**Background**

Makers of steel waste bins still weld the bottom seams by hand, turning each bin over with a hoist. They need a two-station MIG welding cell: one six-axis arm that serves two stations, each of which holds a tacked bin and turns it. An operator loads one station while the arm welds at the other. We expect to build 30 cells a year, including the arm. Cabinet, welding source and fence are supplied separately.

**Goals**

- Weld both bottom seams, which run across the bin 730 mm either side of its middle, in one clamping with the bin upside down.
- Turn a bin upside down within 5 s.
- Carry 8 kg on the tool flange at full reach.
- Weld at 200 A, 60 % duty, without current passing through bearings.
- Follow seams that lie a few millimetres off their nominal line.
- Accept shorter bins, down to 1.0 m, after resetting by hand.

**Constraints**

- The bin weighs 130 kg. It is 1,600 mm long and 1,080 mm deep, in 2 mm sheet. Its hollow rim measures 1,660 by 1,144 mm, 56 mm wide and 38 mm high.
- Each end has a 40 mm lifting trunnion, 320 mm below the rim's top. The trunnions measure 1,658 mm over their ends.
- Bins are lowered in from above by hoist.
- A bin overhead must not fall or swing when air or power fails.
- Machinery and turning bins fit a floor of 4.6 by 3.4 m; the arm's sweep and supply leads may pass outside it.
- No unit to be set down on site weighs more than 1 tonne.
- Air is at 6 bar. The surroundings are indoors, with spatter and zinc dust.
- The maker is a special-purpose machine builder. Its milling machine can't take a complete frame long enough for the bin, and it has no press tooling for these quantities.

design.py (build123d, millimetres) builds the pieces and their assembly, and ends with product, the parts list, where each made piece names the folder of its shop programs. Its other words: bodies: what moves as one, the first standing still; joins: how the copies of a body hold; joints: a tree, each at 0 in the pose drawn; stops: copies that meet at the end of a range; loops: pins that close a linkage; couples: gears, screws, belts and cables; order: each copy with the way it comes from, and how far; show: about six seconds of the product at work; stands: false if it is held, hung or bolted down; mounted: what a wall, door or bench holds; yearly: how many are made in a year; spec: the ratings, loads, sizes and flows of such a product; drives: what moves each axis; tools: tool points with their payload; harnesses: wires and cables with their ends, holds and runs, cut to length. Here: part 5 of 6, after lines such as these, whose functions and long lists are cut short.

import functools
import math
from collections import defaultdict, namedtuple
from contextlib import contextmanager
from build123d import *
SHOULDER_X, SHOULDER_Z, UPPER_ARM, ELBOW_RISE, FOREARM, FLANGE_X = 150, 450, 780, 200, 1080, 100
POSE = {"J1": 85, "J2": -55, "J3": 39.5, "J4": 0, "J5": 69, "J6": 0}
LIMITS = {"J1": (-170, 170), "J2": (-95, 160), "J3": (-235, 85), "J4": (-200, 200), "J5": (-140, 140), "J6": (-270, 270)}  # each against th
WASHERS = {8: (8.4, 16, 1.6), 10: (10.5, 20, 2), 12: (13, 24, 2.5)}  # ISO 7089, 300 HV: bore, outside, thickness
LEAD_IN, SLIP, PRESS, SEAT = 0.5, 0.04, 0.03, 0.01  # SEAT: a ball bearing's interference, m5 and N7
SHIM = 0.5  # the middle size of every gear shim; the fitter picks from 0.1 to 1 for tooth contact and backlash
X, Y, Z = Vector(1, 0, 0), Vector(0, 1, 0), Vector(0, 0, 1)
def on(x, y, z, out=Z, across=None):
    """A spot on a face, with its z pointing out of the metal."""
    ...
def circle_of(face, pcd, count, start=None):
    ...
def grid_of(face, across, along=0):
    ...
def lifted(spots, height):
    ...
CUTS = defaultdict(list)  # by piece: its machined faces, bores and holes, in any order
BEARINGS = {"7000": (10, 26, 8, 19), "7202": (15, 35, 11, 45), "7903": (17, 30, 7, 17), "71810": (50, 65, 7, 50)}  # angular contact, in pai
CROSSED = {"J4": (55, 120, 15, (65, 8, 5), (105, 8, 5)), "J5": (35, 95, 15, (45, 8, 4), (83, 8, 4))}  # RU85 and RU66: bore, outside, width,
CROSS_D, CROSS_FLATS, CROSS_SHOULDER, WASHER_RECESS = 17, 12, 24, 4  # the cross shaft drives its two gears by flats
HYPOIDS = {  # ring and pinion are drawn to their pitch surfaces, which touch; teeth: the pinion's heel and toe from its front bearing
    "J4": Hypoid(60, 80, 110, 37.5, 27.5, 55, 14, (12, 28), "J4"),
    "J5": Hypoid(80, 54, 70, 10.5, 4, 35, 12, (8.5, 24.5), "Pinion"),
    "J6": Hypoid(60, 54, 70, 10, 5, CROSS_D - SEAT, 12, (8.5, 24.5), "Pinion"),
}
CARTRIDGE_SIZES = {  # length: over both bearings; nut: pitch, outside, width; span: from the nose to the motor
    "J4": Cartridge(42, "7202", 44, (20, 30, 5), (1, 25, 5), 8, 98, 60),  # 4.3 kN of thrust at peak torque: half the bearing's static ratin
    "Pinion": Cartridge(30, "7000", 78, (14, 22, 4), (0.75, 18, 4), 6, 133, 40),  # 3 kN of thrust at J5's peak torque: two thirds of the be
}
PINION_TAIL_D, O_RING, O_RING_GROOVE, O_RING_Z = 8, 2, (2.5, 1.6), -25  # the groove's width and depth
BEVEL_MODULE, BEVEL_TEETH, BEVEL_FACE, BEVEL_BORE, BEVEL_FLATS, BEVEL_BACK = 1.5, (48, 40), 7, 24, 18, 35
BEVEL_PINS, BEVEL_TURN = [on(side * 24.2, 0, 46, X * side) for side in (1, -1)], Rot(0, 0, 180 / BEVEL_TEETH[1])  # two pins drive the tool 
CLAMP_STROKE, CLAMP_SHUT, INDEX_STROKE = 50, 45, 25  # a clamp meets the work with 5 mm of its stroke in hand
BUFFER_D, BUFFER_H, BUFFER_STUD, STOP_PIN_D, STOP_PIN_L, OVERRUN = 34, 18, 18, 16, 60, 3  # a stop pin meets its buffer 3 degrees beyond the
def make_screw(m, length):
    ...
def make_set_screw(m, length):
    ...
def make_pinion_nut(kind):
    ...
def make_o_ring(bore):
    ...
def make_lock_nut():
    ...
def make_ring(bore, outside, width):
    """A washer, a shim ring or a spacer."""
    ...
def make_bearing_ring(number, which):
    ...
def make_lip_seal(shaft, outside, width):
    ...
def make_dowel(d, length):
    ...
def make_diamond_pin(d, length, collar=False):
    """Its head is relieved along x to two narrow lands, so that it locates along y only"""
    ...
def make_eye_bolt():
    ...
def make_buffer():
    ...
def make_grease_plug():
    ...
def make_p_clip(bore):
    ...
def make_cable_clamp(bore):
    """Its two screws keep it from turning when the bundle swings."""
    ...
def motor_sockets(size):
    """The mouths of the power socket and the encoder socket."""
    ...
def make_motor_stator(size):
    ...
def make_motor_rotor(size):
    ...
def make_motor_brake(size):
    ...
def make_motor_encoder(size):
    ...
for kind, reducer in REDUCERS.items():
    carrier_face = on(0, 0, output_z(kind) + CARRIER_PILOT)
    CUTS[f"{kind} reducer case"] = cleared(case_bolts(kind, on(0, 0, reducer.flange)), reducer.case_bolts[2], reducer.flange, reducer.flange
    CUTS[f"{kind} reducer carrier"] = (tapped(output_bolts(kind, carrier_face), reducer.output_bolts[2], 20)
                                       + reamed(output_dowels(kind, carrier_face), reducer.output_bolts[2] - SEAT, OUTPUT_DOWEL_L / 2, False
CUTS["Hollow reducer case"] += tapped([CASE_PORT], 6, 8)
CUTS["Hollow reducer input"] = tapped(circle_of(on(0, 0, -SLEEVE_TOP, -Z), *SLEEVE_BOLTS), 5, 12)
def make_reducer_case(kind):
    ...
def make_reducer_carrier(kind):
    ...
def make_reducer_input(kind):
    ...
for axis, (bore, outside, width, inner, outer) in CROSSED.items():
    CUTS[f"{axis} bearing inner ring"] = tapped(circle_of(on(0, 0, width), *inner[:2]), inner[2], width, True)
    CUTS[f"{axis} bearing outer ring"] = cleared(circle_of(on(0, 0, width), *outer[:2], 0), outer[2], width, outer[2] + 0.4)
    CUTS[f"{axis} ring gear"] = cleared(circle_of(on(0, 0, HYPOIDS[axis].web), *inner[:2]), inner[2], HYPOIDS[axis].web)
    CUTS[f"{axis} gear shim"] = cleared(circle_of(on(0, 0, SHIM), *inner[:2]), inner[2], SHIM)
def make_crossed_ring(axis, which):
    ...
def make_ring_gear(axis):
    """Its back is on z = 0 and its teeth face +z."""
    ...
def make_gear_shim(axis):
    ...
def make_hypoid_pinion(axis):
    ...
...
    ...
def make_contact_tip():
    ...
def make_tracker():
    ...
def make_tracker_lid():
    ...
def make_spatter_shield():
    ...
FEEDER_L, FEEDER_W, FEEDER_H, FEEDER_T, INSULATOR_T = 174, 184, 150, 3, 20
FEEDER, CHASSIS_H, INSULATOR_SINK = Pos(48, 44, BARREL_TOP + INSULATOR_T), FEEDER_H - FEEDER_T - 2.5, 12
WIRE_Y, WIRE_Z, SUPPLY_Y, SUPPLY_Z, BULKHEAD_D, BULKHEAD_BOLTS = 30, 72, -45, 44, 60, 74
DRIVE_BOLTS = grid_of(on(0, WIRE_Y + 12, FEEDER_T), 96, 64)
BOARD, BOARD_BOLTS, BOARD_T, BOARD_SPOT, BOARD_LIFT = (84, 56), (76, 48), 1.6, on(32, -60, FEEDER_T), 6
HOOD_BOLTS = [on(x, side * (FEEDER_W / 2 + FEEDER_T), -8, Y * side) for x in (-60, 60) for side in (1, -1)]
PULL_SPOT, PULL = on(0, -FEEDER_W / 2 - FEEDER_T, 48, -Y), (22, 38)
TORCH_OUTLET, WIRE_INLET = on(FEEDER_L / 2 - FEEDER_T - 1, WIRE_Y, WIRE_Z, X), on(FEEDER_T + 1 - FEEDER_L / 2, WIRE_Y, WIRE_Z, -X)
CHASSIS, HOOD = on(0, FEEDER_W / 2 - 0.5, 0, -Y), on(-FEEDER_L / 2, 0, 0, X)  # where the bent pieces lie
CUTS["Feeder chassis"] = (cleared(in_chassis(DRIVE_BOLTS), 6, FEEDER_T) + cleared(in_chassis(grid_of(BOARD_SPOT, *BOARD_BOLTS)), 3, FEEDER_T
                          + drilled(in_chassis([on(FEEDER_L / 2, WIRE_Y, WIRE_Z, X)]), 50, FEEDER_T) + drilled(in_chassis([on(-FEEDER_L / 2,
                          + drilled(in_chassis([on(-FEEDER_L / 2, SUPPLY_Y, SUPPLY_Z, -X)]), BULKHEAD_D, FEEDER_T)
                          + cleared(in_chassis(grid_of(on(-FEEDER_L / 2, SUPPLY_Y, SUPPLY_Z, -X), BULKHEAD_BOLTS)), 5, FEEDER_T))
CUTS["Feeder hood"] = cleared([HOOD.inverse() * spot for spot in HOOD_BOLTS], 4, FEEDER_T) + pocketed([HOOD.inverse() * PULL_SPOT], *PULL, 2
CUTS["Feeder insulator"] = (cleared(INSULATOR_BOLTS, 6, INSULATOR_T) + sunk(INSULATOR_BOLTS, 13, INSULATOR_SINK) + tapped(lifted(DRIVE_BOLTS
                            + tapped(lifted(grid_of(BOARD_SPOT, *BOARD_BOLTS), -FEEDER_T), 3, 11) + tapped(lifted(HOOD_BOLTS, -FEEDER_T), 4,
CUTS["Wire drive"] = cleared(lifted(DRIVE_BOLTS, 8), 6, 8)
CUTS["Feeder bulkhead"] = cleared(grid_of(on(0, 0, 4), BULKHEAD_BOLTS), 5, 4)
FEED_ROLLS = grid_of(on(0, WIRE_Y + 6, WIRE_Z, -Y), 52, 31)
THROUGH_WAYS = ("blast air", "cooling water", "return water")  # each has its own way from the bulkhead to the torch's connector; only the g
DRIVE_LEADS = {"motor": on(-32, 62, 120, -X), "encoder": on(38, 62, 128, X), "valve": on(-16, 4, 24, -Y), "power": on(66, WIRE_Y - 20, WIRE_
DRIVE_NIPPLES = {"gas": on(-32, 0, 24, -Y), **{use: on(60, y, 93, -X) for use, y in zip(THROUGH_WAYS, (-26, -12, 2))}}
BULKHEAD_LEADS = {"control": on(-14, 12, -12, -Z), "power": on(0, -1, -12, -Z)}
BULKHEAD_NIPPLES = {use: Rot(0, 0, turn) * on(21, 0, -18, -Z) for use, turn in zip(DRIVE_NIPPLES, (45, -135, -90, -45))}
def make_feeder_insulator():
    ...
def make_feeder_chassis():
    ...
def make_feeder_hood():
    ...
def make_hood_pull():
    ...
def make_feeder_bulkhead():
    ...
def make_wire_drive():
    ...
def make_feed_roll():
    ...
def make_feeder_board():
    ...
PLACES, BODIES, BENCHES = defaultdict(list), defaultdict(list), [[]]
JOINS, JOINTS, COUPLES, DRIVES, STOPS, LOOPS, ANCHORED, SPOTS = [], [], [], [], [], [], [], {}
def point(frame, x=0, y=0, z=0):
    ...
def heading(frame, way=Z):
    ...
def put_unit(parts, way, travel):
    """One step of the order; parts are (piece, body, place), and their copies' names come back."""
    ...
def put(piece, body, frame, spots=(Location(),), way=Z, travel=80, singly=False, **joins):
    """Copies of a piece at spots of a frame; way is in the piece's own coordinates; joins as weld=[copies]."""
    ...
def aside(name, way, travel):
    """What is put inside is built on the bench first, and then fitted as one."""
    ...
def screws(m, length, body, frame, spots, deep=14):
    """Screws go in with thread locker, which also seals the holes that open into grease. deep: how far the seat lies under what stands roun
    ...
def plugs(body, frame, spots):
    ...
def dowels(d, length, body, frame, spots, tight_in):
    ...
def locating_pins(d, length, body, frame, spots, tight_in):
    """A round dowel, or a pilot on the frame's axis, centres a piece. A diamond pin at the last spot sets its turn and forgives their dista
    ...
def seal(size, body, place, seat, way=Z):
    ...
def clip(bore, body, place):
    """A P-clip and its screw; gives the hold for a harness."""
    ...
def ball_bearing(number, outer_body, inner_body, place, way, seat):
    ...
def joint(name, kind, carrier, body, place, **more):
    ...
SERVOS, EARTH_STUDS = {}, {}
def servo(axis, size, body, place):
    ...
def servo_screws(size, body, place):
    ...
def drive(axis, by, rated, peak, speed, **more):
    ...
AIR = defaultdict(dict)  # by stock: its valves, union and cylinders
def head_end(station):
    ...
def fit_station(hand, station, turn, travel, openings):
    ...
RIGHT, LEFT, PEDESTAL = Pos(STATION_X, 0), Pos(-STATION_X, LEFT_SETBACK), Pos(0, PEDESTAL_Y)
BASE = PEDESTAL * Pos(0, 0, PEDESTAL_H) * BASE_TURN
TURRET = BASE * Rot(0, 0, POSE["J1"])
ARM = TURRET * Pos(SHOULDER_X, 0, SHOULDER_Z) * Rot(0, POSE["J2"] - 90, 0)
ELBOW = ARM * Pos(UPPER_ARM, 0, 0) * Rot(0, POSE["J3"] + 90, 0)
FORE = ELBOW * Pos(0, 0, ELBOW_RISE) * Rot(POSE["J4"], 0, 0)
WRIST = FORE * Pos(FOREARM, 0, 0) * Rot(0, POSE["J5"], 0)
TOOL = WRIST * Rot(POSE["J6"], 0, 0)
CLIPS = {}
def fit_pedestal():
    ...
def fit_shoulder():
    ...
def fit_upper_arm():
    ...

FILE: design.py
def fit_pinion(axis, body, front):
    """A pinion in its sealed cartridge. The shim under the flange sets it along its axis, and the motor's screws clamp both."""
    kind, rotor, back = HYPOIDS[axis].cartridge, f"{axis} rotor", heading(front, -Z)
    size = CARTRIDGE_SIZES[kind]
    width = BEARINGS[size.bearing][2]
    put(f"{kind} shim", body, front * Pos(0, 0, size.flange - size.span), way=-Z, travel=20)
    with aside(f"{axis} cartridge", back, size.span + 35):
        sleeve = put(f"{kind} cartridge", body, front)
        seal(size.seal, body, front * Pos(0, 0, -width - 1 - size.seal[2]), sleeve)
        rings = ball_bearing(size.bearing, body, rotor, front * Pos(0, 0, -width), Z, sleeve)
        put(f"{kind} spacer", rotor, front, way=-Z, travel=size.span)
        rings += ball_bearing(size.bearing, body, rotor, front * Pos(0, 0, -size.length), -Z, sleeve)
        pinion = put(f"{axis} hypoid pinion", rotor, front, travel=size.span, press=rings)
        put(f"{kind} nut", rotor, front * on(0, 0, -size.length, -Z), travel=65)
        put("J4 coupling" if axis == "J4" else "Wrist coupling", rotor, front, way=-Z, clamp=pinion)
        put(f"{kind} O-ring", body, front * Pos(0, 0, O_RING_Z), travel=60)
    servo(axis, size.motor, body, front * Pos(0, 0, -size.span))
    servo_screws(size.motor, body, front * Pos(0, 0, -size.span))


def fit_crossed_roller(axis, housing, link, face, link_face):
    _, _, width, _, (circle, count, m) = CROSSED[axis]
    put_unit([(f"{axis} bearing outer ring", housing, face * Pos(0, 0, -width)), (f"{axis} bearing inner ring", link, link_face * Pos(0, 0, -width))], heading(face), 30)
    screws(m, 20, housing, face, circle_of(on(0, 0, -m - 0.4), circle, count, 0))


def fit_ring_gear(axis, driven, body, back, screw_length=0, way=Z, **joins):
    if screw_length:
        put(f"{axis} gear shim", body, back * Pos(0, 0, -SHIM), travel=120)
    gear, = put(f"{axis} ring gear", body, back, way=way, travel=120, **joins)
    if screw_length:
        circle, count, m = CROSSED[axis][3]
        screws(m, screw_length, body, back, circle_of(on(0, 0, HYPOIDS[axis].web), circle, count))
    COUPLES.append({"follows": f"{axis} rotor", "drive": driven, "ratio": HYPOIDS[axis].ratio, "between": [f"{axis} hypoid pinion-1", gear], "unit": True})


def fit_wrist_gears():
    across = WRIST * on(0, 0, 0, -Y)
    put("Wrist housing", "forearm", FORE)
    fit_crossed_roller("J5", "forearm", "wrist", FORE * J5_INNER, WRIST * on(0, CHEEK_IN, 0, Y))
    with aside("wrist hub", heading(WRIST, Y), 70):
        hub = put("Wrist hub", "wrist", across)
        rings = ball_bearing("7903", "wrist", "J6 cross shaft", across * Pos(0, 0, CROSS_BEARINGS[0][0]), -Z, hub)
        put("Cross spacer", "J6 cross shaft", across)
        rings += ball_bearing("7903", "wrist", "J6 cross shaft", across * Pos(0, 0, CROSS_BEARINGS[1][0]), Z, hub)
    screws(4, 10, "wrist", across, circle_of(on(0, 0, HUB_START + HUB_SCREW_SINK, -Z), *CROSSED["J5"][3][:2]))
    with aside("cross shaft", heading(WRIST, Y), 70):
        shaft = put("Cross shaft", "J6 cross shaft", across, press=rings)
        put("Cross bevel gear", "J6 cross shaft", across, way=-Z, press=shaft)
        put("Shim ring", "J6 cross shaft", across * Pos(0, 0, CROSS_BEARINGS[0][0] - SHIM))
    fit_ring_gear("J5", "J5", "wrist", across * Pos(0, 0, CROSSED["J5"][2] - CHEEK_IN + SHIM), 10)
    for axis, front in CARTRIDGES.items():
        fit_pinion(axis, "forearm", FORE * front)
    put("Shim ring", "J6 cross shaft", across * Pos(0, 0, HUB_END))
    fit_ring_gear("J6", "J6 cross shaft", "J6 cross shaft", across * on(0, 0, J6_GEAR_BACK, -Z), way=-Z, press=shaft)
    put("Large washer", "J6 cross shaft", across * Pos(0, 0, J6_GEAR_BACK - WASHER_RECESS), travel=20)
    screws(6, 16, "J6 cross shaft", across, [Pos(0, 0, J6_GEAR_BACK - WASHER_RECESS + 2)])


def fit_forearm():
    ahead = FORE * on(0, 0, 0, X)
    fit_crossed_roller("J4", "elbow", "forearm", ELBOW * J4_FRONT, FORE * on(BARREL_FRONT, 0, 0, X))
    with aside("forearm hub", heading(ahead), 140):
        hub = put("Forearm hub", "forearm", ahead)
        put("Cable pipe", "forearm", FORE * on(BARREL_FRONT + HUB_PIPE_SEAT, 0, 0, -X), press=hub)
    screws(5, 16, "forearm", ahead, circle_of(on(0, 0, ROOT_START + 3 - HUB_SINK), *CROSSED["J4"][3][:2]))
    root = put("Forearm root", "forearm", FORE, way=X)
    screws(5, 20, "forearm", ahead, root_bolts(on(0, 0, ROOT_START + ROOT_FLANGE)))
    fit_ring_gear("J4", "J4", "forearm", FORE * on(BARREL_FRONT - CROSSED["J4"][2] - SHIM, 0, 0, -X), 35)
    fit_pinion("J4", "elbow", ELBOW * J4_CARTRIDGE)
    with aside("J4 rear cover", heading(ELBOW, -X), 30):
        cover = put("J4 rear cover", "elbow", ELBOW * J4_BACK)
        seal(PIPE_SEAL, "elbow", ELBOW * J4_BACK * on(0, 0, PIPE_SEAL[2] - 5, -Z), cover)
    screws(4, 16, "elbow", ELBOW * J4_BACK, circle_of(on(0, 0, REAR_COVER_T), *REAR_COVER_BOLTS))
    plugs("elbow", ELBOW * J4_BACK, J4_PORTS)
    locating_pins(6, 16, "forearm", FORE, tube_dowels(ROOT_END, X), root)
    tube = put("Forearm tube", "forearm", FORE, way=X)
    screws(6, 25, "forearm", FORE, tube_bolts(ROOT_END + TUBE_LUG, X))
    locating_pins(6, 16, "forearm", FORE, tube_dowels(TUBE_END, X), tube)
    housing = put("Motor housing", "forearm", FORE, way=X)
    screws(6, 25, "forearm", FORE, tube_bolts(TUBE_END - TUBE_LUG, -X))
    CLIPS["forearm"] = clip(12, "forearm", FORE * FOREARM_CLIP)
    locating_pins(6, 16, "forearm", FORE, wrist_dowels(X), housing)
    with aside("wrist", heading(FORE, X), 140):
        fit_wrist_gears()
    screws(6, 30, "forearm", FORE, wrist_bolts(WRIST_START + WRIST_FLANGE, X))


def fit_wrist():
    across, ahead = WRIST * on(0, 0, 0, -Y), WRIST * on(0, 0, 0, X)
    put("Wrist cover", "forearm", FORE * J5_OUTER)
    screws(4, 12, "forearm", FORE * J5_OUTER, circle_of(on(0, 0, WRIST_COVER_T - 4), *WRIST_COVER_BOLTS))
    plugs("forearm", FORE * J5_OUTER, WRIST_PORTS)
    with aside("wrist head", heading(WRIST, Y), 80):
        head = put("Wrist head", "wrist", WRIST)
        put("Wrist sleeve", "wrist", ahead, press=head)
        plugs("wrist", WRIST, [HEAD_PORT])
    screws(4, 25, "wrist", WRIST, HEAD_BOLTS)
    put("J6 housing shim", "wrist", ahead * Pos(0, 0, HEAD_FRONT))
    with aside("J6 spindle", heading(ahead), 75):
        nose = put("J6 housing", "wrist", ahead)
        for (start, _), way in zip(J6_BEARINGS, (-Z, Z)):
            ball_bearing("71810", "wrist", "tool", ahead * Pos(0, 0, start), way, nose)
        seal((54, 65, 6), "wrist", ahead * on(0, 0, NOSE_END, -Z), nose, -Z)
        flange = put("Tool flange", "tool", TOOL * on(0, 0, 0, X))
        seal(TOOL_SEAL, "tool", TOOL * on(FLANGE_X, 0, 0, -X), flange, -Z)
        put("J6 ring nut", "tool", TOOL * on(0, 0, 0, X), way=-Z)
        wheel = put("Flange bevel gear", "tool", TOOL * on(0, 0, 0, X) * BEVEL_TURN, way=-Z, press=flange)
        dowels(3, 6, "tool", TOOL * on(0, 0, 0, X), BEVEL_PINS, flange)
    screws(3, 25, "wrist", ahead, circle_of(on(0, 0, NOSE_END - NOSE_SINK), *NOSE_BOLTS))
    # J5 carries the cross shaft round too, and the controller adds that turn to J6's motor; the couples leave it out
    joint("J6 cross shaft", "hinge", "wrist", "J6 cross shaft", across * Pos(0, 0, 50))
    COUPLES.append({"follows": "J6 cross shaft", "drive": "J6", "ratio": -BEVEL_TEETH[1] / BEVEL_TEETH[0], "between": ["Cross bevel gear-1"] + wheel})
    dowels(4, 12, "tool", TOOL, [on(FLANGE_X + 1, TOOL_BOLTS[0] / 2, 0, X)], flange)


def fit_welding_gear():
    face = TOOL * on(FLANGE_X, 0, 0, X)
    put("Torch adapter", "tool", face)
    screws(4, 12, "tool", face, circle_of(on(0, 0, ADAPTER_T - 6), *TOOL_BOLTS))
    torch = [(piece, "tool", TOOL) for piece in ("Torch mount", "Torch boot", "Neck nut", "Torch neck", "Gas nozzle", "Contact tip")]
    put_unit([("Torch swivel", "wrist", WRIST), *torch], heading(face), 110)
    screws(4, 16, "tool", face, circle_of(on(0, 0, ADAPTER_T + 8), *MOUNT_BOLTS))
    put("Set screw", "wrist", WRIST * on(SWIVEL_SCREW.position.X, (SWIVEL_SEAT - SLIP) / 2 + 8, 0, Y), travel=30)
    put("Tracker bracket", "tool", TOOL * on(0, TRACKER_ARM_T / 2, 0, -Y), way=Y)
    screws(5, 25, "tool", face, [on(0, z, 0, -Z) for z in TRACKER_ARM_BOLTS])
    put("Tracker insulator", "tool", TOOL * TRACKER_BOLTS[0] * Pos(18, 0))
    put_unit([(piece, "tool", TOOL * TRACKER) for piece in ("Tracker", "Tracker lid", "Spatter shield")], heading(TOOL, -Y), 60)
    screws(5, 30, "tool", TOOL, lifted(TRACKER_BOLTS, 18))
    floor = ELBOW * FEEDER
    put("Feeder insulator", "elbow", floor)
    put("Small washer", "elbow", ELBOW, lifted(FEEDER_BOLTS, INSULATOR_T - INSULATOR_SINK), travel=20)
    screws(6, 20, "elbow", ELBOW, lifted(FEEDER_BOLTS, INSULATOR_T - INSULATOR_SINK + 1.6))
    put("Feeder chassis", "elbow", floor * CHASSIS, way=Y)
    put("Board spacer", "elbow", floor, grid_of(BOARD_SPOT, *BOARD_BOLTS))
    put("Feeder board", "elbow", floor * BOARD_SPOT * Pos(0, 0, BOARD_LIFT), travel=150)
    screws(3, 20, "elbow", floor, lifted(grid_of(BOARD_SPOT, *BOARD_BOLTS), BOARD_LIFT + BOARD_T))
    put_unit([("Wire drive", "elbow", floor), *(("Feed roll", "elbow", floor * spot) for spot in FEED_ROLLS)], heading(floor), 160)
    screws(6, 25, "elbow", floor, lifted(DRIVE_BOLTS, 8))
    bulkhead = floor * on(-FEEDER_L / 2, SUPPLY_Y, SUPPLY_Z, -X)
    put("Feeder bulkhead", "elbow", bulkhead)
    screws(5, 16, "elbow", bulkhead, [cut.spot for cut in CUTS["Feeder bulkhead"]])
    put("Lock nut", "elbow", bulkhead, grid_of(on(0, 0, -FEEDER_T, -Z), BULKHEAD_BOLTS), travel=12)


def fit_covers():
    floor = ELBOW * FEEDER
    hood = put("Feeder hood", "elbow", floor * HOOD, way=Y, travel=180)
    screws(4, 12, "elbow", floor, HOOD_BOLTS)
    put("Hood pull", "elbow", floor * PULL_SPOT, snap=hood)
    put("J4 motor cover", "elbow", ELBOW, way=-Z, travel=140)
    screws(5, 50, "elbow", ELBOW, lifted(J4_COVER_BOLTS, J4_COVER_STEP - 5))
    put("Wrist motor cover", "forearm", FORE, way=-Y)
    screws(4, 40, "forearm", FORE, lifted(MOTOR_COVER_BOLTS, MOTOR_COVER_SEAT))


fit_pedestal()
with aside("arm", [0, 0, 1], 60):  # built and wired on a stand that leaves the base open from below, and then lifted on the pedestal
    fit_shoulder()
    fit_upper_arm()
    fit_forearm()
    fit_wrist()
    fit_welding_gear()
    fit_covers()
screws(16, 40, "floor", BASE, grid_of(on(0, 0, BASE_FLANGE), BASE_BOLTS, BASE_BOLTS))
with aside("right station", [0, 0, 1], 100):
    fit_station("right", RIGHT, 0, (SLIDE_RANGE[0], RIM_PLAY), (0, 0))  # the bin ends this tailstock's way forward
with aside("left station", [0, 0, 1], 100):
    fit_station("left", LEFT, 180, SLIDE_RANGE, (26, CLAMP_SHUT))
# The bin lies within the arm's reach, and the controller's zones keep the arm off it: J2 has its whole range over the aisle, beyond 80 degrees with the forearm raised clear of the pedestal.
# J5 has its whole range with the tracker turned away from the wrist housing.
CLEAR = {"J2": {"J1": -POSE["J1"]}, "J5": {"J6": -90}}
# Rated torque is the motor's, times the ratio, times 0.8 for a cycloidal reducer or 0.7 for a hypoid pair.
for axis, carrier, body, place, rated, peak, speed in (
        ("J1", "floor", "turret", TURRET * Pos(0, 0, DECK_Z), 430, 1200, 200), ("J2", "turret", "upper arm", ARM * on(0, J2_SEAT.position.Y, 0, Y), 770, 1900, 200),
        ("J3", "upper arm", "elbow", ELBOW * on(0, J3_SEAT.position.Y, 0, Y), 310, 780, 210), ("J4", "elbow", "forearm", ELBOW * J4_FRONT, 53, 130, 430),
        ("J5", "forearm", "wrist", FORE * J5_INNER, 27, 65, 430), ("J6", "wrist", "tool", WRIST * on(NOSE_END, 0, 0, X), 16, 40, 630)):
    joint(axis, "hinge", carrier, body, place, range=[end - POSE[axis] for end in LIMITS[axis]], **({"after": CLEAR[axis]} if axis in CLEAR else {}))
    drive(axis, SERVOS[axis][2], rated, peak, speed, brake=True, **({"with": "J5"} if axis == "J6" else {}))

# ================================================================ wiring and air
# The control cabinet, the welding source and the air supply stand outside the cell's fence; the leads end at the base sockets or on the floor.
#   200 V three-phase from the cabinet's eight-axis amplifier, by base socket 1: J1 9 A, J2 12 A, J3 6 A, J4 2.8 A, J5 and J6 1.6 A; by their own cables, each positioner 12 A.
#   24 V, 0.3 to 0.8 A a brake, from the cabinet's brake outputs, with each motor's phases. The brakes are spring-applied.
#   5 V, 0.15 A an encoder, and its serial pair from the servo card, by base socket 2; 6 V from the battery box keeps the turn counts.
#   24 V, 0.13 A a valve coil, from the cabinet's digital outputs, and air at 6 bar, in each stock's service harness.
#   Welding current, 200 A at 60 % duty, by the dress pack, wire drive and torch cable; it returns by the earth pads, the head fixture, its earth link, the spindle and the insulated brush.
#   24 V, 3 A from the welding source to the feeder board (fuse 5 A), for the wire motor's bridge and the gas valve; 24 V, 0.35 A and data for the tracker.
#   The source holds the wire speed: it reads the motor's encoder, and pulses the bridge by SPEED; FEED or RETRACT sets the direction; with both off, the bridge brakes the motor.
#   Valves shut the clamps when their coils are dead, and check fittings trap the air that holds them shut. That air leaks, so a bin overhead can still drop until each clamp cylinder has a rod lock.
#   24 V, 10 mA a reed switch, to the cabinet's inputs; the clamps' switches by the unions' slip rings. A station turns only while its index pin reads drawn
#   and its four clamps read shut on the work: without bin or rim frame a piston runs on past its switch.
#   The air supply has the pressure switch, and a dump valve that opens when the 24 V fail, so that an open clamp isn't driven shut then.
#   Each motor's frame has an earth core; base, pedestal and each station have an earth stud. Fuses and breakers are in the cabinet.
#   The stop buttons on cabinet, pendant and fence open the cabinet's two contactors, which cut the amplifier, the brakes' 24 V and the welding source.
HARNESSES, WELD_AMPS = [], 155  # the welding current as a steady one
TORCH_HOSES = ("gas", *THROUGH_WAYS)
CONDUIT_BOW = [(-300, -190, 450), (-510, -150, 320), (-765, -100, 265), (-1015, -50, 345), (-1115, -10, 525), (-1120, 30, 740), (-1035, 60, 985), (-900, 74, 1135)]
MOTOR_LEADS = {  # by motor: mm2 a phase, the cable's diameter, amps, plug
    130: (2.5, 8, 12, "M23 6"), 100: (1.5, 7, 9, "M23 6"), 80: (0.75, 6, 6, "M17 6"), 60: (0.34, 4.6, 2.8, "M12 power 6"), 40: (0.34, 4.6, 1.6, "Micro-Fit 2x3")}
MOTOR_CORES = (("U", "red"), ("V", "white"), ("W", "black"), ("PE", "green-yellow"), ("BRAKE+", "orange"), ("BRAKE-", "blue"))
COIL_CORES = (("24V", "brown"), ("0V", "blue"))
SWITCH_CORES = (("24V A", "brown"), ("input A", "white"), ("24V B", "blue"), ("input B", "black"))
ENCODER_CORES = (("5V", "red"), ("0V", "black"), ("6V", "orange"), ("DATA+", "white"), ("DATA-", "blue"))


def led(frame, *spots):
    """Where the fitter leads a run."""
    return [point(frame, *spot) for spot in spots]


def socket(copy, spot, by, **more):
    """An end at a spot of a copy."""
    return {"on": copy, "by": by, "at": point(SPOTS[copy] * spot), "out": heading(SPOTS[copy] * spot), **more}


def earth_ring(name):
    return socket(EARTH_STUDS[name], on(0, 0, 0, Y), "ring M6", row=heading(SPOTS[EARTH_STUDS[name]]))


def open_end(place):
    return {"by": "open", "at": point(place), "out": heading(place)}


def breakout(place):
    return {"at": point(place), "along": heading(place)}


def covered(cover, *via):
    return {"via": list(via), "cover": cover}


def hose(source, target):
    return cable("PU hose 8x5.5", 8, source, target, 0, "blue")


def cable(kind, d, source, target, amps, colour="black", cores=(), first=0):
    load = {"cores": [[f"{target} {net}", str(first + pin), str(pin), core, amps] for pin, (net, core) in enumerate(cores, 1)]} if cores else {"amps": amps}
    return {"kind": f"{kind} {colour}", "d": d, "finish": colour.replace("blue", "#1546e0") + " plastic", "from": source, "to": target, **load}


def harness(name, after, ends, holds, runs, wires=(), cables=()):
    HARNESSES.append({"name": name, **({"after": after} if after else {}), "ends": ends, "holds": holds, "runs": runs, "wires": list(wires), "cables": list(cables)})


def motor_ends(axis, name):
    size, _, (_, _, brake, cap) = SERVOS[axis]
    power, encoder = motor_sockets(size)
    return {f"{name} power": socket(brake if size > 40 else cap, power, MOTOR_LEADS[size][3], keyed="by the lead's length and its axis tag"),
            f"{name} encoder": socket(cap, encoder, "M12 5" if size > 40 else "JST GH 5", keyed="by the lead's length and its axis tag")}


def wire_arm():
    ends = {name: socket("Connector plate-1", on(x, 12, PANEL_T - 18, -Z), "heavy-duty 40", drawn=f"Base socket-{k}", amps=16, keyed="by coding pins")
            for k, name, x in zip((1, 2), ("power", "signals"), SOCKET_X)}
    ends["battery"] = socket("Battery box-1", on(-BATTERY[0] / 2, -18, -38, -X), "lead")
    ends["base earth"] = earth_ring("base") | {"after": EARTH_STUDS["base"]}
    wires, cables = [["PE", "power.37", "base earth.1", "AWG14 PTFE flex green-yellow", 0]], []
    for k, axis in enumerate(POSE):
        mm2, d, amps, _ = MOTOR_LEADS[SERVOS[axis][0]]
        ends |= motor_ends(axis, axis)
        cores = [[f"{axis} {net}", str(6 * k + pin), str(pin), colour + " 0.34 mm2" * (pin > 4), (amps, amps, amps, 0, 0.8, 0.8)[pin - 1]] for pin, (net, colour) in enumerate(MOTOR_CORES, 1)]
        cables.append({"kind": f"6x{mm2} PTFE robot cable", "d": d, "from": "power", "to": f"{axis} power", "cores": cores})
        wires += [[f"{axis} 6V", f"battery.{2 * k + 1}", f"signals.{5 * k + 3}", "AWG24 red", 0.01], [f"{axis} 0V", f"battery.{2 * k + 2}", f"signals.{5 * k + 2}", "AWG24 black", 0.01]]
        cores = [[f"{axis} {net}", str(5 * k + pin), str(pin), colour, 0.15] for pin, (net, colour) in enumerate(ENCODER_CORES, 1)]
        cables.append({"kind": "5x0.14 screened robot cable", "d": 3.6, "from": "signals", "to": f"{axis} encoder", "cores": cores})
    for plug in ("power", "encoder"):  # angled plugs lie close behind the J4 motor's cover
        ends[f"J4 {plug}"]["exit"] = heading(ELBOW, -X)
    holds = {name: CLIPS[name] for name in ("base", "riser", "deck", "arm low", "arm high", "elbow", "forearm")}
    holds |= {"J1 fork": breakout(TURRET * on(-75, 215, 500, Y)), "J2 fork": breakout(TURRET * on(280, 178, 360, X)),
              "J3 fork": breakout(ELBOW * on(0, 10, 140, Y)), "J4 fork": breakout(ELBOW * on(56, 40, 20, -Z))}
    runs = [["power", 140, "base"], ["signals", 105, "base"], ["battery", 80, *led(BASE, (-150, 8, 62)), "signals"], ["power", 140, *led(BASE, (-152, -45, 95), (-152, -15, 128)), "base earth"],
            covered("sleeve", "base", 485, *led(BASE, (-50, -20, 125), (-5, -3, 165), (0, 0, 220), (0, 0, 330), (25, 15, 390)), "riser",
                    370, *led(TURRET, (25, 20, 505), (-30, 15, 515), (-70, 20, 440), (-62, 15, 365)), "deck",
                    535, *led(TURRET, (-20, -140, 350), (70, -172, 360)), *led(ARM, (-20, -178, -20), (70, -218, -36)), "arm low", 427, "arm high"),
            covered("grey conduit 20", "arm high", 565, *led(ARM, (660, -250, -46)), *led(ELBOW, (130, -260, -25), (210, -225, 5), (245, -150, 40), (195, -97, 66)), "elbow"),
            covered("sleeve", "elbow", 930, *led(ELBOW, (70, -88, 132), (0, -50, 168), (15, -5, 195)), *led(FORE, (62, 0, 0), (220, 0, 0), (600, 0, 0)), "forearm"),
            covered("sleeve", "riser", 325, *led(TURRET, (15, 35, 530), (-60, 100, 535)), "J1 fork"),
            covered("sleeve", "riser", 510, *led(TURRET, (48, 40, 515), (67, 85, 520), (68, 135, 440), (110, 175, 360)), "J2 fork"),
            covered("sleeve", "elbow", 210, *led(ELBOW, (65, -88, 128), (10, -50, 138)), "J3 fork"),
            covered("sleeve", "elbow", 290, *led(ELBOW, (85, -88, 120), (52, -50, 126), (54, 5, 105), (62, 32, 60)), "J4 fork")]
    for plug, (z1, y2, y3, z4, more) in {"power": (462, 157, 66, -30, 0), "encoder": (498, 197, 100, -55, 30)}.items():
        runs += [["J1 fork", 125 + more, *led(TURRET, (-35, 250, z1)), f"J1 {plug}"], ["J2 fork", 145 + more, *led(TURRET, (328, y2, 405)), f"J2 {plug}"],
                 ["J3 fork", 105 + more, *led(ELBOW, (0, y3, 134)), f"J3 {plug}"], ["J4 fork", 98 + more, *led(ELBOW, (58, 38, z4)), f"J4 {plug}"],
                 ["forearm", 140, f"J5 {plug}"], ["forearm", 150, f"J6 {plug}"]]
    harness("Arm", "Feeder bulkhead-1", ends, holds, runs, wires, cables)


def wire_welding_gear():
    ends = {"source": open_end(PEDESTAL * on(-320, SOLE_L / 2, SOLE_TOP + 26, -Y)), "feeder": socket("Feeder bulkhead-1", on(0, 0, 12), "M40 6", amps=175, mm2=35, exit=heading(ELBOW, -Z)),
            "outlet": socket("Wire drive-1", TORCH_OUTLET, "M40 6", amps=175, mm2=35), "inlet": socket("Wire drive-1", WIRE_INLET, "fitting"), "tracker": socket("Tracker-1", TRACKER_SOCKET, "M12 8"),
            "torch": socket("Wrist head-1", on(SWIVEL_X, 0, 0, -X), "M40 6", drawn="Torch swivel-1", amps=175, mm2=35, fitted_in_place=True)}
    holds = {name: CLIPS[name] for name in ("dress stay", "dress low", "dress high", "barrel")} | {"join": breakout(FORE * on(270, 74, 161, X)), "part": breakout(WRIST * on(-17, 0, 0, X))}
    runs = [covered("white ties", "source", 2480, *led(PEDESTAL, (-300, 150, 105), (-280, -150, 130), (-270, -240, 300), (-250, -240, 600), (-180, -245, 830)),
                    *led(TURRET, (-22, -250, -199), (90, -260, 110)), "dress stay", 470, *led(TURRET, (105, -300, 430)), "dress low", 372, "dress high",
                    650, *led(ELBOW, (-20, -250, -30), (-75, -185, 60), (-95, -60, 180)), "feeder"),
            # the welding wire's conduit comes up in the pack, leaves it at the upper arm's lower clamp, and springs in one wide bow to the feeder
            covered("sleeve", "dress low", 2340, *led(ARM, (290, -238, 35), (320, -222, 90)), *led(TURRET, *CONDUIT_BOW), "inlet"),
            ["dress high", 540, *led(ELBOW, (60, -255, -40), (130, -225, 10), (150, -150, 75), (90, -105, 130)), "barrel",
             420, *led(ELBOW, (85, -80, 290), (150, -55, 350), (205, 30, 380)), "join"],
            covered("sleeve", "outlet", 48, "join", 1035, *led(FORE, (370, 110, 140), (490, 165, 45), (615, 175, -70), (760, 135, -135), (900, 80, -100), (985, 30, 0)),
                    *led(WRIST, (-60, 5, -15)), "part", 31, "torch"),
            ["part", 450, *led(WRIST, (0, 30, 35), (15, 55, 65), (50, 70, 92), (142, 30, 128)), "tracker"]]
    wires = [["WELD+", f"{a}.{pin}", f"{b}.{pin}", f"{mm2} mm2 silicone flex black", WELD_AMPS / strands]
             for a, b, strands, mm2 in (("source", "feeder", 3, 35), ("outlet", "torch", 4, 16)) for pin in range(1, strands + 1)]
    cables = [cable(f"{use} hose", d, a, b, 0) for use in TORCH_HOSES for d, a, b in ((14, "source", "feeder"), (10, "outlet", "torch"))]
    cables += [cable("wire conduit PTFE hose 7x2", 7, "source", "inlet", 0), cable("wire liner PA hose 8x4", 8, "outlet", "torch", 0), cable("8x0.5 screened robot cable", 9, "source", "feeder", 3),
               cable("8x0.14 screened robot cable", 5, "source", "tracker", 0.35, "blue"), cable("collision switch robot cable", 5, "source", "torch", 0.05)]
    harness("Dress pack", None, ends, holds, runs, wires, cables)


def wire_feeder():
    floor = ELBOW * FEEDER
    ends = {name: {"board": "Feeder board-1", "ref": ref} for name, ref in (("control", "J1"), ("motor plug", "J2"), ("valve plug", "J3"), ("encoder plug", "J4"))}
    ends |= {name: socket("Wire drive-1", spot, "mould" if name == "power" else "lead") for name, spot in DRIVE_LEADS.items()}
    ends |= {f"{name} in": socket("Feeder bulkhead-1", spot, "mould") for name, spot in BULKHEAD_LEADS.items()}
    signals = [(net, f"AWG22 {colour}", 0.02) for net, colour in (("FEED", "white"), ("RETRACT", "grey"), ("SPEED", "orange"), ("GAS", "blue"), ("COUNT_A", "yellow"), ("COUNT_B", "violet"))]
    links = {("control in", "control"): (115, [(-20, -70, 44)], [("+24V", "0.75 mm2 red", 3), ("GND", "0.75 mm2 black", 3), *signals]),
             ("motor plug", "motor"): (295, [(50, -62, 90), (0, -35, 128), (-45, 5, 136), (-62, 45, 134)], [("MOTOR_A", "0.75 mm2 red", 2.7), ("MOTOR_B", "0.75 mm2 black", 2.7)]),
             ("encoder plug", "encoder"): (250, [(55, -78, 90), (68, -20, 125), (62, 45, 130)], [("FUSED", "AWG22 red", 0.04), ("GND", "AWG22 black", 0.04), *signals[-2:]]),
             ("valve plug", "valve"): (75, [(0, -28, 34), (-14, -14, 26)], [("FUSED", "AWG22 red", 0.2), ("VALVE", "AWG22 blue", 0.2)]),
             ("power in", "power"): (180, [(10, -44, 56), (52, -26, 65)], [("WELD+", "70 mm2 silicone flex black", WELD_AMPS)])}
    for (a, b), (length, way, cores) in links.items():
        run = [a, length, *led(floor, *way), b]
        harness(f"Feeder {b}", "Feeder bulkhead-1", {a: ends[a], b: ends[b]}, {}, [covered("ties", *run) if b == "encoder" else run],
                [[net, f"{a}.{pin}", f"{b}.{pin}", size, amps] for pin, (net, size, amps) in enumerate(cores, 1)])
    for use, length in zip(TORCH_HOSES, (55, 140, 138, 140)):
        nipples = {"bulkhead": socket("Feeder bulkhead-1", BULKHEAD_NIPPLES[use], "fitting"), "drive": socket("Wire drive-1", DRIVE_NIPPLES[use], "fitting")}
        harness(f"Feeder {use}", "Feeder bulkhead-1", nipples, {}, [["bulkhead", length, "drive"]], cables=[cable("PU hose 6x4", 6, "bulkhead", "drive", 0)])


def twin_hose(tag, source, target, first, way, last, tails=(62, 62)):
    """Ends, holds, runs and cables of two hoses that are tied together between two forks; source and target are (copy, its two ports), tails the lengths after the last fork."""
    ends = {f"{tag} {side} {line}": socket(copy, port, "fitting") for side, (copy, ports) in (("from", source), ("to", target)) for line, port in zip("AB", ports)}
    holds = {f"{tag} first": breakout(first), f"{tag} last": breakout(last), **{stop: CLIPS[stop] for stop in way if isinstance(stop, str)}}
    runs = [covered("white ties", f"{tag} first", *way, f"{tag} last"), *([f"{tag} from {line}", 64, f"{tag} first"] for line in "AB"),
            *([f"{tag} last", tail, f"{tag} to {line}"] for line, tail in zip("AB", tails))]
    return ends, holds, runs, [hose(f"{tag} from {line}", f"{tag} to {line}") for line in "AB"]


def tied(name, *parts, wires=()):
    """One harness from several sets of ends, holds, runs and cables."""
    ends, holds, runs, cables = {}, {}, [], []
    for part in parts:
        ends, holds, runs, cables = ends | part[0], holds | part[1], runs + part[2], cables + part[3]
    harness(name, None, ends, holds, runs, wires, cables)


def switch_lead(source, target, first=0, colour="grey"):
    return cable("2x0.14 robot cable", 2.8, source, target, 0.01, colour, SWITCH_CORES[:2], first)


def pipe_fixture(stock, axis):
    rotor = AIR[stock]["union"][1]
    for side, length, way in ((1, 262, [(125, 420, 170), (175, 425, 260)]), (-1, 440, [(-170, 415, 135), (-300, 415, 150), (-270, 415, 255)])):
        cylinder, switch = AIR[stock][side]
        hoses = twin_hose("air", (rotor, UNION_OUTLETS[side]), (cylinder, cylinder_ports(CLAMP_STROKE)),
                          axis * Rot(0, side * 39, 0) * on(0, UNION_Y + 51, 131), [length, *led(axis, *way)], axis * on(side * 195, 440, 325), (175, 98))
        ends = {"rings": socket(rotor, ROTOR_SOCKETS[side], "M8 3", keyed="by the lead's length"), "switch": socket(switch, SWITCH_LEAD, "lead")}
        runs = [["rings", 70, "air first"], ["air last", 170, *led(axis, (side * 235, 478, 372), (side * 270, 491, 392)), "switch"]]
        tied(f"{stock} cylinder {'AB'[side < 0]}", hoses, (ends, {}, runs, [switch_lead("rings", "switch", colour="black")]))


def clamp_lines(stock, middle, valves, way, branch, pin):
    """From the clamp valve to the union, with the lead of its slip rings, which joins the hoses by the run branch; valves: the frame in which the stock's valves sit."""
    union = AIR[stock]["union"][0]
    hoses = twin_hose("clamp", (AIR[stock]["valves"][0], VALVE_OUTLETS), (union, UNION_INLETS), valves * on(205, -130, 961), way, middle * on(-132, 157, AXIS_Z, X))
    return hoses, ({"rings": socket(union, UNION_SOCKET, "M8 4")}, {}, [[*branch, "clamp first"], ["clamp last", 58, "rings"]],
                   [cable("4x0.14 robot cable", 3.6, "supply", "rings", 0.01, "black", SWITCH_CORES, pin)])


def index_lines(stock, valves):
    cylinder, switch = AIR[stock]["index"]
    hoses = twin_hose("index", (AIR[stock]["valves"][1], VALVE_OUTLETS), (cylinder, cylinder_ports(INDEX_STROKE)), valves * on(341, -129, 851, -Y),
                      [420, *led(valves, (370, -160, 905), (385, -60, 1000), (360, 10, 1045)), f"{stock} lid", 365, *led(valves, (190, 15, 1080), (190, 0, 1240))], valves * on(125, 0, 1300, -X), (83, 83))
    runs = [[f"{stock} high", 215, *led(valves, (362, -15, 800), (356, -70, 846)), "index first"], ["index last", 200, *led(valves, (90, -45, 1275), (45, -55, 1250), (14, -48, 1270)), "switch"]]
    return hoses, ({"switch": socket(switch, SWITCH_LEAD, "lead")}, {}, runs, [switch_lead("supply", "switch", 8)])


def pipe_station(hand, station, turn):
    tail, head, out = f"{hand} tail", f"{hand} head", -1 if turn else 1
    middle, far = station * Pos(0, STOCK_Y), head_end(station) * Pos(0, STOCK_Y)
    valves = middle * Rot(0, 0, turn)
    for stock, end in ((tail, station), (head, head_end(station))):
        pipe_fixture(stock, end * Pos(0, 0, AXIS_Z) * Rot(0, turn, 0))

    ends = {"supply": open_end(station * on(out * 470, BED_L + 150, 12, -Y))}
    for k, valve in enumerate(AIR[tail]["valves"]):
        ends |= {f"air {k}": socket(valve, VALVE_PORTS["P"], "fitting"), f"coil {k}": socket(valve, VALVE_PORTS["coil"], "mould")}
    clips = [f"{hand} bed {k}" for k in range(2 if turn else 3)]
    slack = [(-470, 1000, 130), (-490, 500, 120), (-450, 260, 290)] if turn else [(455, 480, 115), (460, 330, 150), (435, 250, 290)]
    runs = [covered("white ties", "supply", 455, *led(station, (out * 460, BED_L + 20, 115), (out * 455, BED_L - 80, 125)), *(word for pair in zip(clips, (960, 1440) if turn else (960, 810, 720)) for word in pair),
                    *led(station, *slack), f"{tail} low", 322, f"{tail} high"),
            [f"{tail} high", 350, *led(valves, (352, -10, 790), (344, -100, 800), (290, -130, 785), (230, -128, 790)), "air 0"], [f"{tail} high", 150, *led(valves, (337, 38, 810)), "air 1"],
            [f"{tail} high", 295, *led(valves, (356, 0, 830), (359, -95, 895)), "coil 0"], [f"{tail} high", 330, *led(valves, (352, 10, 900), (339, -35, 985)), "coil 1"]]
    cables = [line for k in (0, 1) for line in (hose("supply", f"air {k}"), cable("2x0.34 robot cable", 4.5, "supply", f"coil {k}", 0.13, "grey", COIL_CORES, 2 * k))]
    over = [260, *led(middle, (-215, 152, 1010), (-225, 140, 1060))] if turn else [
        400, *led(middle, (260, -135, 995), (350, -135, 975), (395, -105, 1000), (350, -88, 1040)), f"{tail} front",
        790, *led(middle, (160, -110, 1090), (95, -125, 1190), (10, -125, 1238), (-75, -120, 1205), (-140, -80, 1130))]
    branch = [f"{tail} high", 450, *led(valves, (358, -15, 780), (354, -115, 790), (260, -150, 830), (212, -146, 890))]
    tied(f"{tail} services", (ends, {name: CLIPS[name] for name in (*clips, f"{tail} low", f"{tail} high")}, runs, cables),
         *clamp_lines(tail, middle, valves, over + led(middle, (-195, 125, 1125)), branch, 4), *index_lines(tail, valves))

    valve, = AIR[head]["valves"]
    ends = {"supply": open_end(far * on(130, -480, 20, Y)), "air": socket(valve, VALVE_PORTS["P"], "fitting"), "coil": socket(valve, VALVE_PORTS["coil"], "mould"),
            "earth": socket(AIR[head]["brush"], BRUSH_STUD, "mould"), **motor_ends(f"{hand} turn", "motor")}
    ways = {"air": [190], "coil": [370, (200, -148, 800), (330, -140, 850)], "earth": [790, (130, -150, 950), (170, -140, 1050), (215, 0, 1065), (185, 92, 1065)],
            "motor power": [535, (135, -160, 950), (205, -160, 1080)], "motor encoder": [540, (125, -170, 950), (170, -189, 1090)]}
    runs = [covered("white ties", "supply", 590, *led(far, (130, -290, 110), (130, -195, 260)), f"{head} low", 262, f"{head} high"),
            *([f"{head} high", length, *led(far, *way), end] for end, (length, *way) in ways.items())]
    cables = [hose("supply", "air"), cable("2x0.34 robot cable", 4.5, "supply", "coil", 0.13, "grey", COIL_CORES, 1), cable("6x2.5 screened servo cable", 12, "supply", "motor power", 12, cores=MOTOR_CORES, first=3),
              cable("5x0.25 screened cable", 6, "supply", "motor encoder", 0.15, cores=ENCODER_CORES, first=9)]
    over = [550, *led(far, (190, -152, 1015), (110, -115, 1045), (-150, -85, 1040)), f"{head} lid", 250, *led(far, (-210, 120, 1095))]
    tied(f"{head} services", (ends, {name: CLIPS[name] for name in (f"{head} low", f"{head} high")}, runs, cables),
         *clamp_lines(head, far, far, over, [f"{head} high", 310, *led(far, (165, -148, 830), (198, -144, 900))], 14), wires=[["WELD-", "supply.1", "earth.1", "70 mm2 silicone flex black", WELD_AMPS]])


def earth(name, length, *way):
    stud = SPOTS[EARTH_STUDS[name]]
    ends = {"stud": earth_ring(name), "cabinet": open_end(stud * on(*way[-1], -Y))}
    harness(f"{name} earth", None, ends, {"relief": CLIPS[f"{name} earth"]}, [["stud", 82, "relief", length, *led(stud, *way[:-1]), "cabinet"]], [["PE", "stud.1", "cabinet.1", "16 mm2 green-yellow"]])


earth("pedestal", 320, (0, 390, -65))
for hand in ("right", "left"):
    earth(f"{hand} station", 465, (0, 190, 60), (0, 290, 220), (0, 410, 280))
wire_arm()
wire_welding_gear()
wire_feeder()
pipe_station("right", RIGHT, 0)
pipe_station("left", LEFT, 180)


# ================================================================ at work: the bin is turned over, and its two bottom seams are welded
def arm_at(*angles):
    return {axis: round(angle - POSE[axis], 1) for axis, angle in zip(POSE, angles)}


NEAR_SEAM = [arm_at(43.7, -0.3, 45.7, 44, 23, -85), arm_at(49.5, 7.6, 37.4, 40, 20, -77), arm_at(54, 15.8, 28, 35, 19, -67), arm_at(57.8, 24.1, 17.3, 27, 19, -57)]
FAR_SEAM = [arm_at(129.5, -9.5, 54.3, -42, 23, 82), arm_at(124, 0.5, 44.9, -39, 19, 75), arm_at(119.6, 10, 34.8, -33, 18, 65), arm_at(116.2, 19.1, 23.7, -26, 18, 54)]
SHOW = [{"move": {"right turn": 180, "left turn": -90, **arm_at(44.5, -25, 30, 21, 55, -58)}, "seconds": 3}]
for seam in (NEAR_SEAM, FAR_SEAM):
    SHOW += [{"move": seam[0], "seconds": 0.5}, *({"move": spot, "seconds": 0.35, "steady": True} for spot in seam[1:]), {"move": arm_at(89, -12, 34, 0, 38, 0), "seconds": 0.5}]

def copies(piece, shape):
    return [place * shape for place in PLACES[piece]]


if __name__ == "__main__":
    assembly = Compound(children=[
        *copies("Pedestal runner", make_pedestal_runner()),  # Pedestal runner
        *copies("Pedestal sole", make_pedestal_sole()),  # Pedestal sole
        *copies("Column wall", make_column_wall()),  # Column wall
        *copies("Pedestal rib", make_pedestal_rib()),  # Pedestal rib
        *copies("Pedestal top", make_pedestal_top()),  # Pedestal top
        *copies("Dowel 12x30", make_dowel(12, 30)),  # Dowel 12x30
        *copies("Collared diamond pin 12x30", make_diamond_pin(12, 30, collar=True)),  # Collared diamond pin 12x30
        *copies("Earth lock washer", make_ring(6.4, 11, 0.7)),  # Earth lock washer
        *copies("Screw M6x12", make_screw(6, 12)),  # Screw M6x12
        *copies("Cable clip 8", make_p_clip(8)),  # Cable clip 8
        *copies("Turret", make_turret()),  # Turret
        *copies("Stop pin", make_dowel(STOP_PIN_D, STOP_PIN_L)),  # Stop pin
        *copies("Lip seal 55x70x8", make_lip_seal(55, 70, 8)),  # Lip seal 55x70x8
        *copies("Hollow reducer case", make_reducer_case("Hollow")),  # Hollow reducer case
        *copies("Hollow reducer carrier", make_reducer_carrier("Hollow")),  # Hollow reducer carrier
        *copies("Hollow reducer input", make_reducer_input("Hollow")),  # Hollow reducer input
        *copies("Dowel 10x24", make_dowel(10, 24)),  # Dowel 10x24
        *copies("Diamond pin 10x24", make_diamond_pin(10, 24)),  # Diamond pin 10x24
        *copies("Collared diamond pin 10x24", make_diamond_pin(10, 24, collar=True)),  # Collared diamond pin 10x24
        *copies("Screw M8x25", make_screw(8, 25)),  # Screw M8x25
        *copies("J1 centre gear", make_j1_centre_gear()),  # J1 centre gear
        *copies("Screw M5x16", make_screw(5, 16)),  # Screw M5x16
        *copies("Base", make_base()),  # Base
        *copies("Cable pipe", make_cable_pipe()),  # Cable pipe
        *copies("Cable clip 16", make_p_clip(16)),  # Cable clip 16
        *copies("Screw M10x40", make_screw(10, 40)),  # Screw M10x40
        *copies("Grease plug", make_grease_plug()),  # Grease plug
        *copies("Connector plate", make_connector_plate()),  # Connector plate
        *copies("Screw M5x12", make_screw(5, 12)),  # Screw M5x12
        *copies("Base socket", make_base_socket()),  # Base socket
        *copies("Battery box", make_battery_box()),  # Battery box
        *copies("Screw M4x8", make_screw(4, 8)),  # Screw M4x8
        *copies("Cable clip 22", make_p_clip(TRUNK_D)),  # Cable clip 22
        *copies("Cable clamp 22", make_cable_clamp(TRUNK_D)),  # Cable clamp 22
        *copies("Cable clamp 16", make_cable_clamp(ARM_LOOM_D)),  # Cable clamp 16
        *copies("Dress stay", make_dress_stay()),  # Dress stay
        *copies("Screw M6x16", make_screw(6, 16)),  # Screw M6x16
        *copies("Cable clamp 44", make_cable_clamp(DRESS_D)),  # Cable clamp 44
        *copies("Servo 100 stator", make_motor_stator(100)),  # Servo 100 stator
        *copies("Servo 100 rotor", make_motor_rotor(100)),  # Servo 100 rotor
        *copies("Servo 100 brake", make_motor_brake(100)),  # Servo 100 brake
        *copies("Servo 100 encoder", make_motor_encoder(100)),  # Servo 100 encoder
        *copies("J1 pinion", make_j1_pinion()),  # J1 pinion
        *copies("Set screw", make_set_screw(5, 8)),  # Set screw
        *copies("Large reducer case", make_reducer_case("Large")),  # Large reducer case
        *copies("Large reducer carrier", make_reducer_carrier("Large")),  # Large reducer carrier
        *copies("Large reducer input", make_reducer_input("Large")),  # Large reducer input
        *copies("Lip seal 36x52x7", make_lip_seal(36, 52, 7)),  # Lip seal 36x52x7
        *copies("Servo 130 stator", make_motor_stator(130)),  # Servo 130 stator
        *copies("Servo 130 rotor", make_motor_rotor(130)),  # Servo 130 rotor
        *copies("Servo 130 brake", make_motor_brake(130)),  # Servo 130 brake
        *copies("Servo 130 encoder", make_motor_encoder(130)),  # Servo 130 encoder
        *copies("Shoulder guard", make_shoulder_guard()),  # Shoulder guard
        *copies("Small washer", make_ring(6.4, 12, 1.6)),  # Small washer
        *copies("Eye bolt", make_eye_bolt()),  # Eye bolt
        *copies("Buffer", make_buffer()),  # Buffer
        *copies("Upper arm", make_upper_arm()),  # Upper arm
        *copies("Hard washer M10", make_ring(*WASHERS[10])),  # Hard washer M10
        *copies("Elbow housing", make_elbow_housing()),  # Elbow housing
        *copies("Cable clamp 28", make_cable_clamp(ELBOW_HOSE_D)),  # Cable clamp 28
        *copies("Cable clamp 10", make_cable_clamp(10)),  # Cable clamp 10
        *copies("Cable clip 12", make_p_clip(12)),  # Cable clip 12
        *copies("Small reducer case", make_reducer_case("Small")),  # Small reducer case
        *copies("Small reducer carrier", make_reducer_carrier("Small")),  # Small reducer carrier
        *copies("Small reducer input", make_reducer_input("Small")),  # Small reducer input
        *copies("Diamond pin 8x24", make_diamond_pin(8, 24)),  # Diamond pin 8x24
        *copies("Screw M6x25", make_screw(6, 25)),  # Screw M6x25
        *copies("Lip seal 30x42x7", make_lip_seal(30, 42, 7)),  # Lip seal 30x42x7
        *copies("Servo 80 stator", make_motor_stator(80)),  # Servo 80 stator
        *copies("Servo 80 rotor", make_motor_rotor(80)),  # Servo 80 rotor
        *copies("Servo 80 brake", make_motor_brake(80)),  # Servo 80 brake
        *copies("Servo 80 encoder", make_motor_encoder(80)),  # Servo 80 encoder
        *copies("Screw M6x20", make_screw(6, 20)),  # Screw M6x20
        *copies("Hard washer M8", make_ring(*WASHERS[8])),  # Hard washer M8
        *copies("Screw M8x35", make_screw(8, 35)),  # Screw M8x35
        *copies("Shoulder cap", make_shoulder_cap()),  # Shoulder cap
        *copies("Screw M8x20", make_screw(8, 20)),  # Screw M8x20
        *copies("Elbow cap", make_elbow_cap()),  # Elbow cap
        *copies("J4 bearing outer ring", make_crossed_ring("J4", "outer")),  # J4 bearing outer ring
        *copies("J4 bearing inner ring", make_crossed_ring("J4", "inner")),  # J4 bearing inner ring
        *copies("Screw M5x20", make_screw(5, 20)),  # Screw M5x20
        *copies("Forearm hub", make_forearm_hub()),  # Forearm hub
        *copies("Forearm root", make_forearm_root()),  # Forearm root
        *copies("J4 gear shim", make_gear_shim("J4")),  # J4 gear shim
        *copies("J4 ring gear", make_ring_gear("J4")),  # J4 ring gear
        *copies("Screw M5x35", make_screw(5, 35)),  # Screw M5x35
        *copies("J4 shim", make_cartridge_shim("J4")),  # J4 shim
        *copies("J4 cartridge", make_cartridge("J4")),  # J4 cartridge
        *copies("Lip seal 20x30x5", make_lip_seal(20, 30, 5)),  # Lip seal 20x30x5
        *copies("Bearing 7202 outer ring", make_bearing_ring("7202", "outer")),  # Bearing 7202 outer ring
        *copies("Bearing 7202 inner ring", make_bearing_ring("7202", "inner")),  # Bearing 7202 inner ring
        *copies("J4 spacer", make_pinion_spacer("J4")),  # J4 spacer
        *copies("J4 hypoid pinion", make_hypoid_pinion("J4")),  # J4 hypoid pinion
        *copies("J4 nut", make_pinion_nut("J4")),  # J4 nut
        *copies("J4 coupling", make_coupling("J4")),  # J4 coupling
        *copies("J4 O-ring", make_o_ring(39)),  # J4 O-ring
        *copies("Servo 60 stator", make_motor_stator(60)),  # Servo 60 stator
        *copies("Servo 60 rotor", make_motor_rotor(60)),  # Servo 60 rotor
        *copies("Servo 60 brake", make_motor_brake(60)),  # Servo 60 brake
        *copies("Servo 60 encoder", make_motor_encoder(60)),  # Servo 60 encoder
        *copies("Screw M5x25", make_screw(5, 25)),  # Screw M5x25
        *copies("J4 rear cover", make_j4_rear_cover()),  # J4 rear cover
        *copies("Screw M4x16", make_screw(4, 16)),  # Screw M4x16
        *copies("Dowel 6x16", make_dowel(6, 16)),  # Dowel 6x16
        *copies("Collared diamond pin 6x16", make_diamond_pin(6, 16, collar=True)),  # Collared diamond pin 6x16
        *copies("Forearm tube", make_forearm_tube()),  # Forearm tube
        *copies("Motor housing", make_motor_housing()),  # Motor housing
        *copies("Wrist housing", make_wrist_housing()),  # Wrist housing
        *copies("J5 bearing outer ring", make_crossed_ring("J5", "outer")),  # J5 bearing outer ring
        *copies("J5 bearing inner ring", make_crossed_ring("J5", "inner")),  # J5 bearing inner ring
        *copies("Screw M4x20", make_screw(4, 20)),  # Screw M4x20
        *copies("Wrist hub", make_wrist_hub()),  # Wrist hub
        *copies("Bearing 7903 outer ring", make_bearing_ring("7903", "outer")),  # Bearing 7903 outer ring
        *copies("Bearing 7903 inner ring", make_bearing_ring("7903", "inner")),  # Bearing 7903 inner ring
        *copies("Cross spacer", make_cross_spacer()),  # Cross spacer
        *copies("Screw M4x10", make_screw(4, 10)),  # Screw M4x10
        *copies("Cross shaft", make_cross_shaft()),  # Cross shaft
        *copies("Cross bevel gear", make_cross_bevel_gear()),  # Cross bevel gear
        *copies("Shim ring", make_ring(CROSS_D, CROSS_SHOULDER, SHIM)),  # Shim ring
        *copies("J5 gear shim", make_gear_shim("J5")),  # J5 gear shim
        *copies("J5 ring gear", make_ring_gear("J5")),  # J5 ring gear
        *copies("Pinion shim", make_cartridge_shim("Pinion")),  # Pinion shim
        *copies("Pinion cartridge", make_cartridge("Pinion")),  # Pinion cartridge
        *copies("Lip seal 14x22x4", make_lip_seal(14, 22, 4)),  # Lip seal 14x22x4
        *copies("Bearing 7000 outer ring", make_bearing_ring("7000", "outer")),  # Bearing 7000 outer ring
        *copies("Bearing 7000 inner ring", make_bearing_ring("7000", "inner")),  # Bearing 7000 inner ring
        *copies("Pinion spacer", make_pinion_spacer("Pinion")),  # Pinion spacer
        *copies("J5 hypoid pinion", make_hypoid_pinion("J5")),  # J5 hypoid pinion
        *copies("Pinion nut", make_pinion_nut("Pinion")),  # Pinion nut
        *copies("Wrist coupling", make_coupling("Pinion")),  # Wrist coupling
        *copies("Pinion O-ring", make_o_ring(27)),  # Pinion O-ring
        *copies("Servo 40 stator", make_motor_stator(40)),  # Servo 40 stator
        *copies("Servo 40 rotor", make_motor_rotor(40)),  # Servo 40 rotor
        *copies("Servo 40 brake", make_motor_brake(40)),  # Servo 40 brake
        *copies("Servo 40 encoder", make_motor_encoder(40)),  # Servo 40 encoder
        *copies("Screw M3x20", make_screw(3, 20)),  # Screw M3x20
        *copies("J6 hypoid pinion", make_hypoid_pinion("J6")),  # J6 hypoid pinion
        *copies("J6 ring gear", make_ring_gear("J6")),  # J6 ring gear
        *copies("Large washer", make_ring(6.6, 22, 2)),  # Large washer
        *copies("Screw M6x30", make_screw(6, 30)),  # Screw M6x30
        *copies("Wrist cover", make_wrist_cover()),  # Wrist cover
        *copies("Screw M4x12", make_screw(4, 12)),  # Screw M4x12
        *copies("Wrist head", make_wrist_head()),  # Wrist head
        *copies("Wrist sleeve", make_wrist_sleeve()),  # Wrist sleeve
        *copies("Screw M4x25", make_screw(4, 25)),  # Screw M4x25
        *copies("J6 housing shim", make_j6_housing_shim()),  # J6 housing shim
        *copies("J6 housing", make_j6_housing()),  # J6 housing
        *copies("Bearing 71810 outer ring", make_bearing_ring("71810", "outer")),  # Bearing 71810 outer ring
        *copies("Bearing 71810 inner ring", make_bearing_ring("71810", "inner")),  # Bearing 71810 inner ring
        *copies("Lip seal 54x65x6", make_lip_seal(54, 65, 6)),  # Lip seal 54x65x6
        *copies("Tool flange", make_tool_flange()),  # Tool flange
        *copies("Lip seal 40x47x4", make_lip_seal(40, 47, 4)),  # Lip seal 40x47x4
        *copies("J6 ring nut", make_j6_ring_nut()),  # J6 ring nut
        *copies("Flange bevel gear", make_flange_bevel_gear()),  # Flange bevel gear
        *copies("Dowel 3x6", make_dowel(3, 6)),  # Dowel 3x6
        *copies("Screw M3x25", make_screw(3, 25)),  # Screw M3x25
        *copies("Dowel 4x12", make_dowel(4, 12)),  # Dowel 4x12
        *copies("Torch adapter", make_torch_adapter()),  # Torch adapter
        *copies("Torch swivel", make_torch_swivel()),  # Torch swivel
        *copies("Torch mount", make_torch_mount()),  # Torch mount
        *copies("Torch boot", make_torch_boot()),  # Torch boot
        *copies("Neck nut", make_neck_nut()),  # Neck nut
        *copies("Torch neck", make_torch_neck()),  # Torch neck
        *copies("Gas nozzle", make_gas_nozzle()),  # Gas nozzle
        *copies("Contact tip", make_contact_tip()),  # Contact tip
        *copies("Tracker bracket", make_tracker_bracket()),  # Tracker bracket
        *copies("Tracker insulator", make_tracker_insulator()),  # Tracker insulator
        *copies("Tracker", make_tracker()),  # Tracker
        *copies("Tracker lid", make_tracker_lid()),  # Tracker lid
        *copies("Spatter shield", make_spatter_shield()),  # Spatter shield
        *copies("Screw M5x30", make_screw(5, 30)),  # Screw M5x30
        *copies("Feeder insulator", make_feeder_insulator()),  # Feeder insulator
        *copies("Feeder chassis", make_feeder_chassis()),  # Feeder chassis
        *copies("Board spacer", make_ring(3.2, 6, BOARD_LIFT)),  # Board spacer
        *copies("Feeder board", make_feeder_board()),  # Feeder board
        *copies("Wire drive", make_wire_drive()),  # Wire drive
        *copies("Feed roll", make_feed_roll()),  # Feed roll
        *copies("Feeder bulkhead", make_feeder_bulkhead()),  # Feeder bulkhead
        *copies("Lock nut", make_lock_nut()),  # Lock nut
        *copies("Feeder hood", make_feeder_hood()),  # Feeder hood
        *copies("Hood pull", make_hood_pull()),  # Hood pull
        *copies("J4 motor cover", make_j4_motor_cover()),  # J4 motor cover
        *copies("Screw M5x50", make_screw(5, 50)),  # Screw M5x50
        *copies("Wrist motor cover", make_wrist_motor_cover()),  # Wrist motor cover
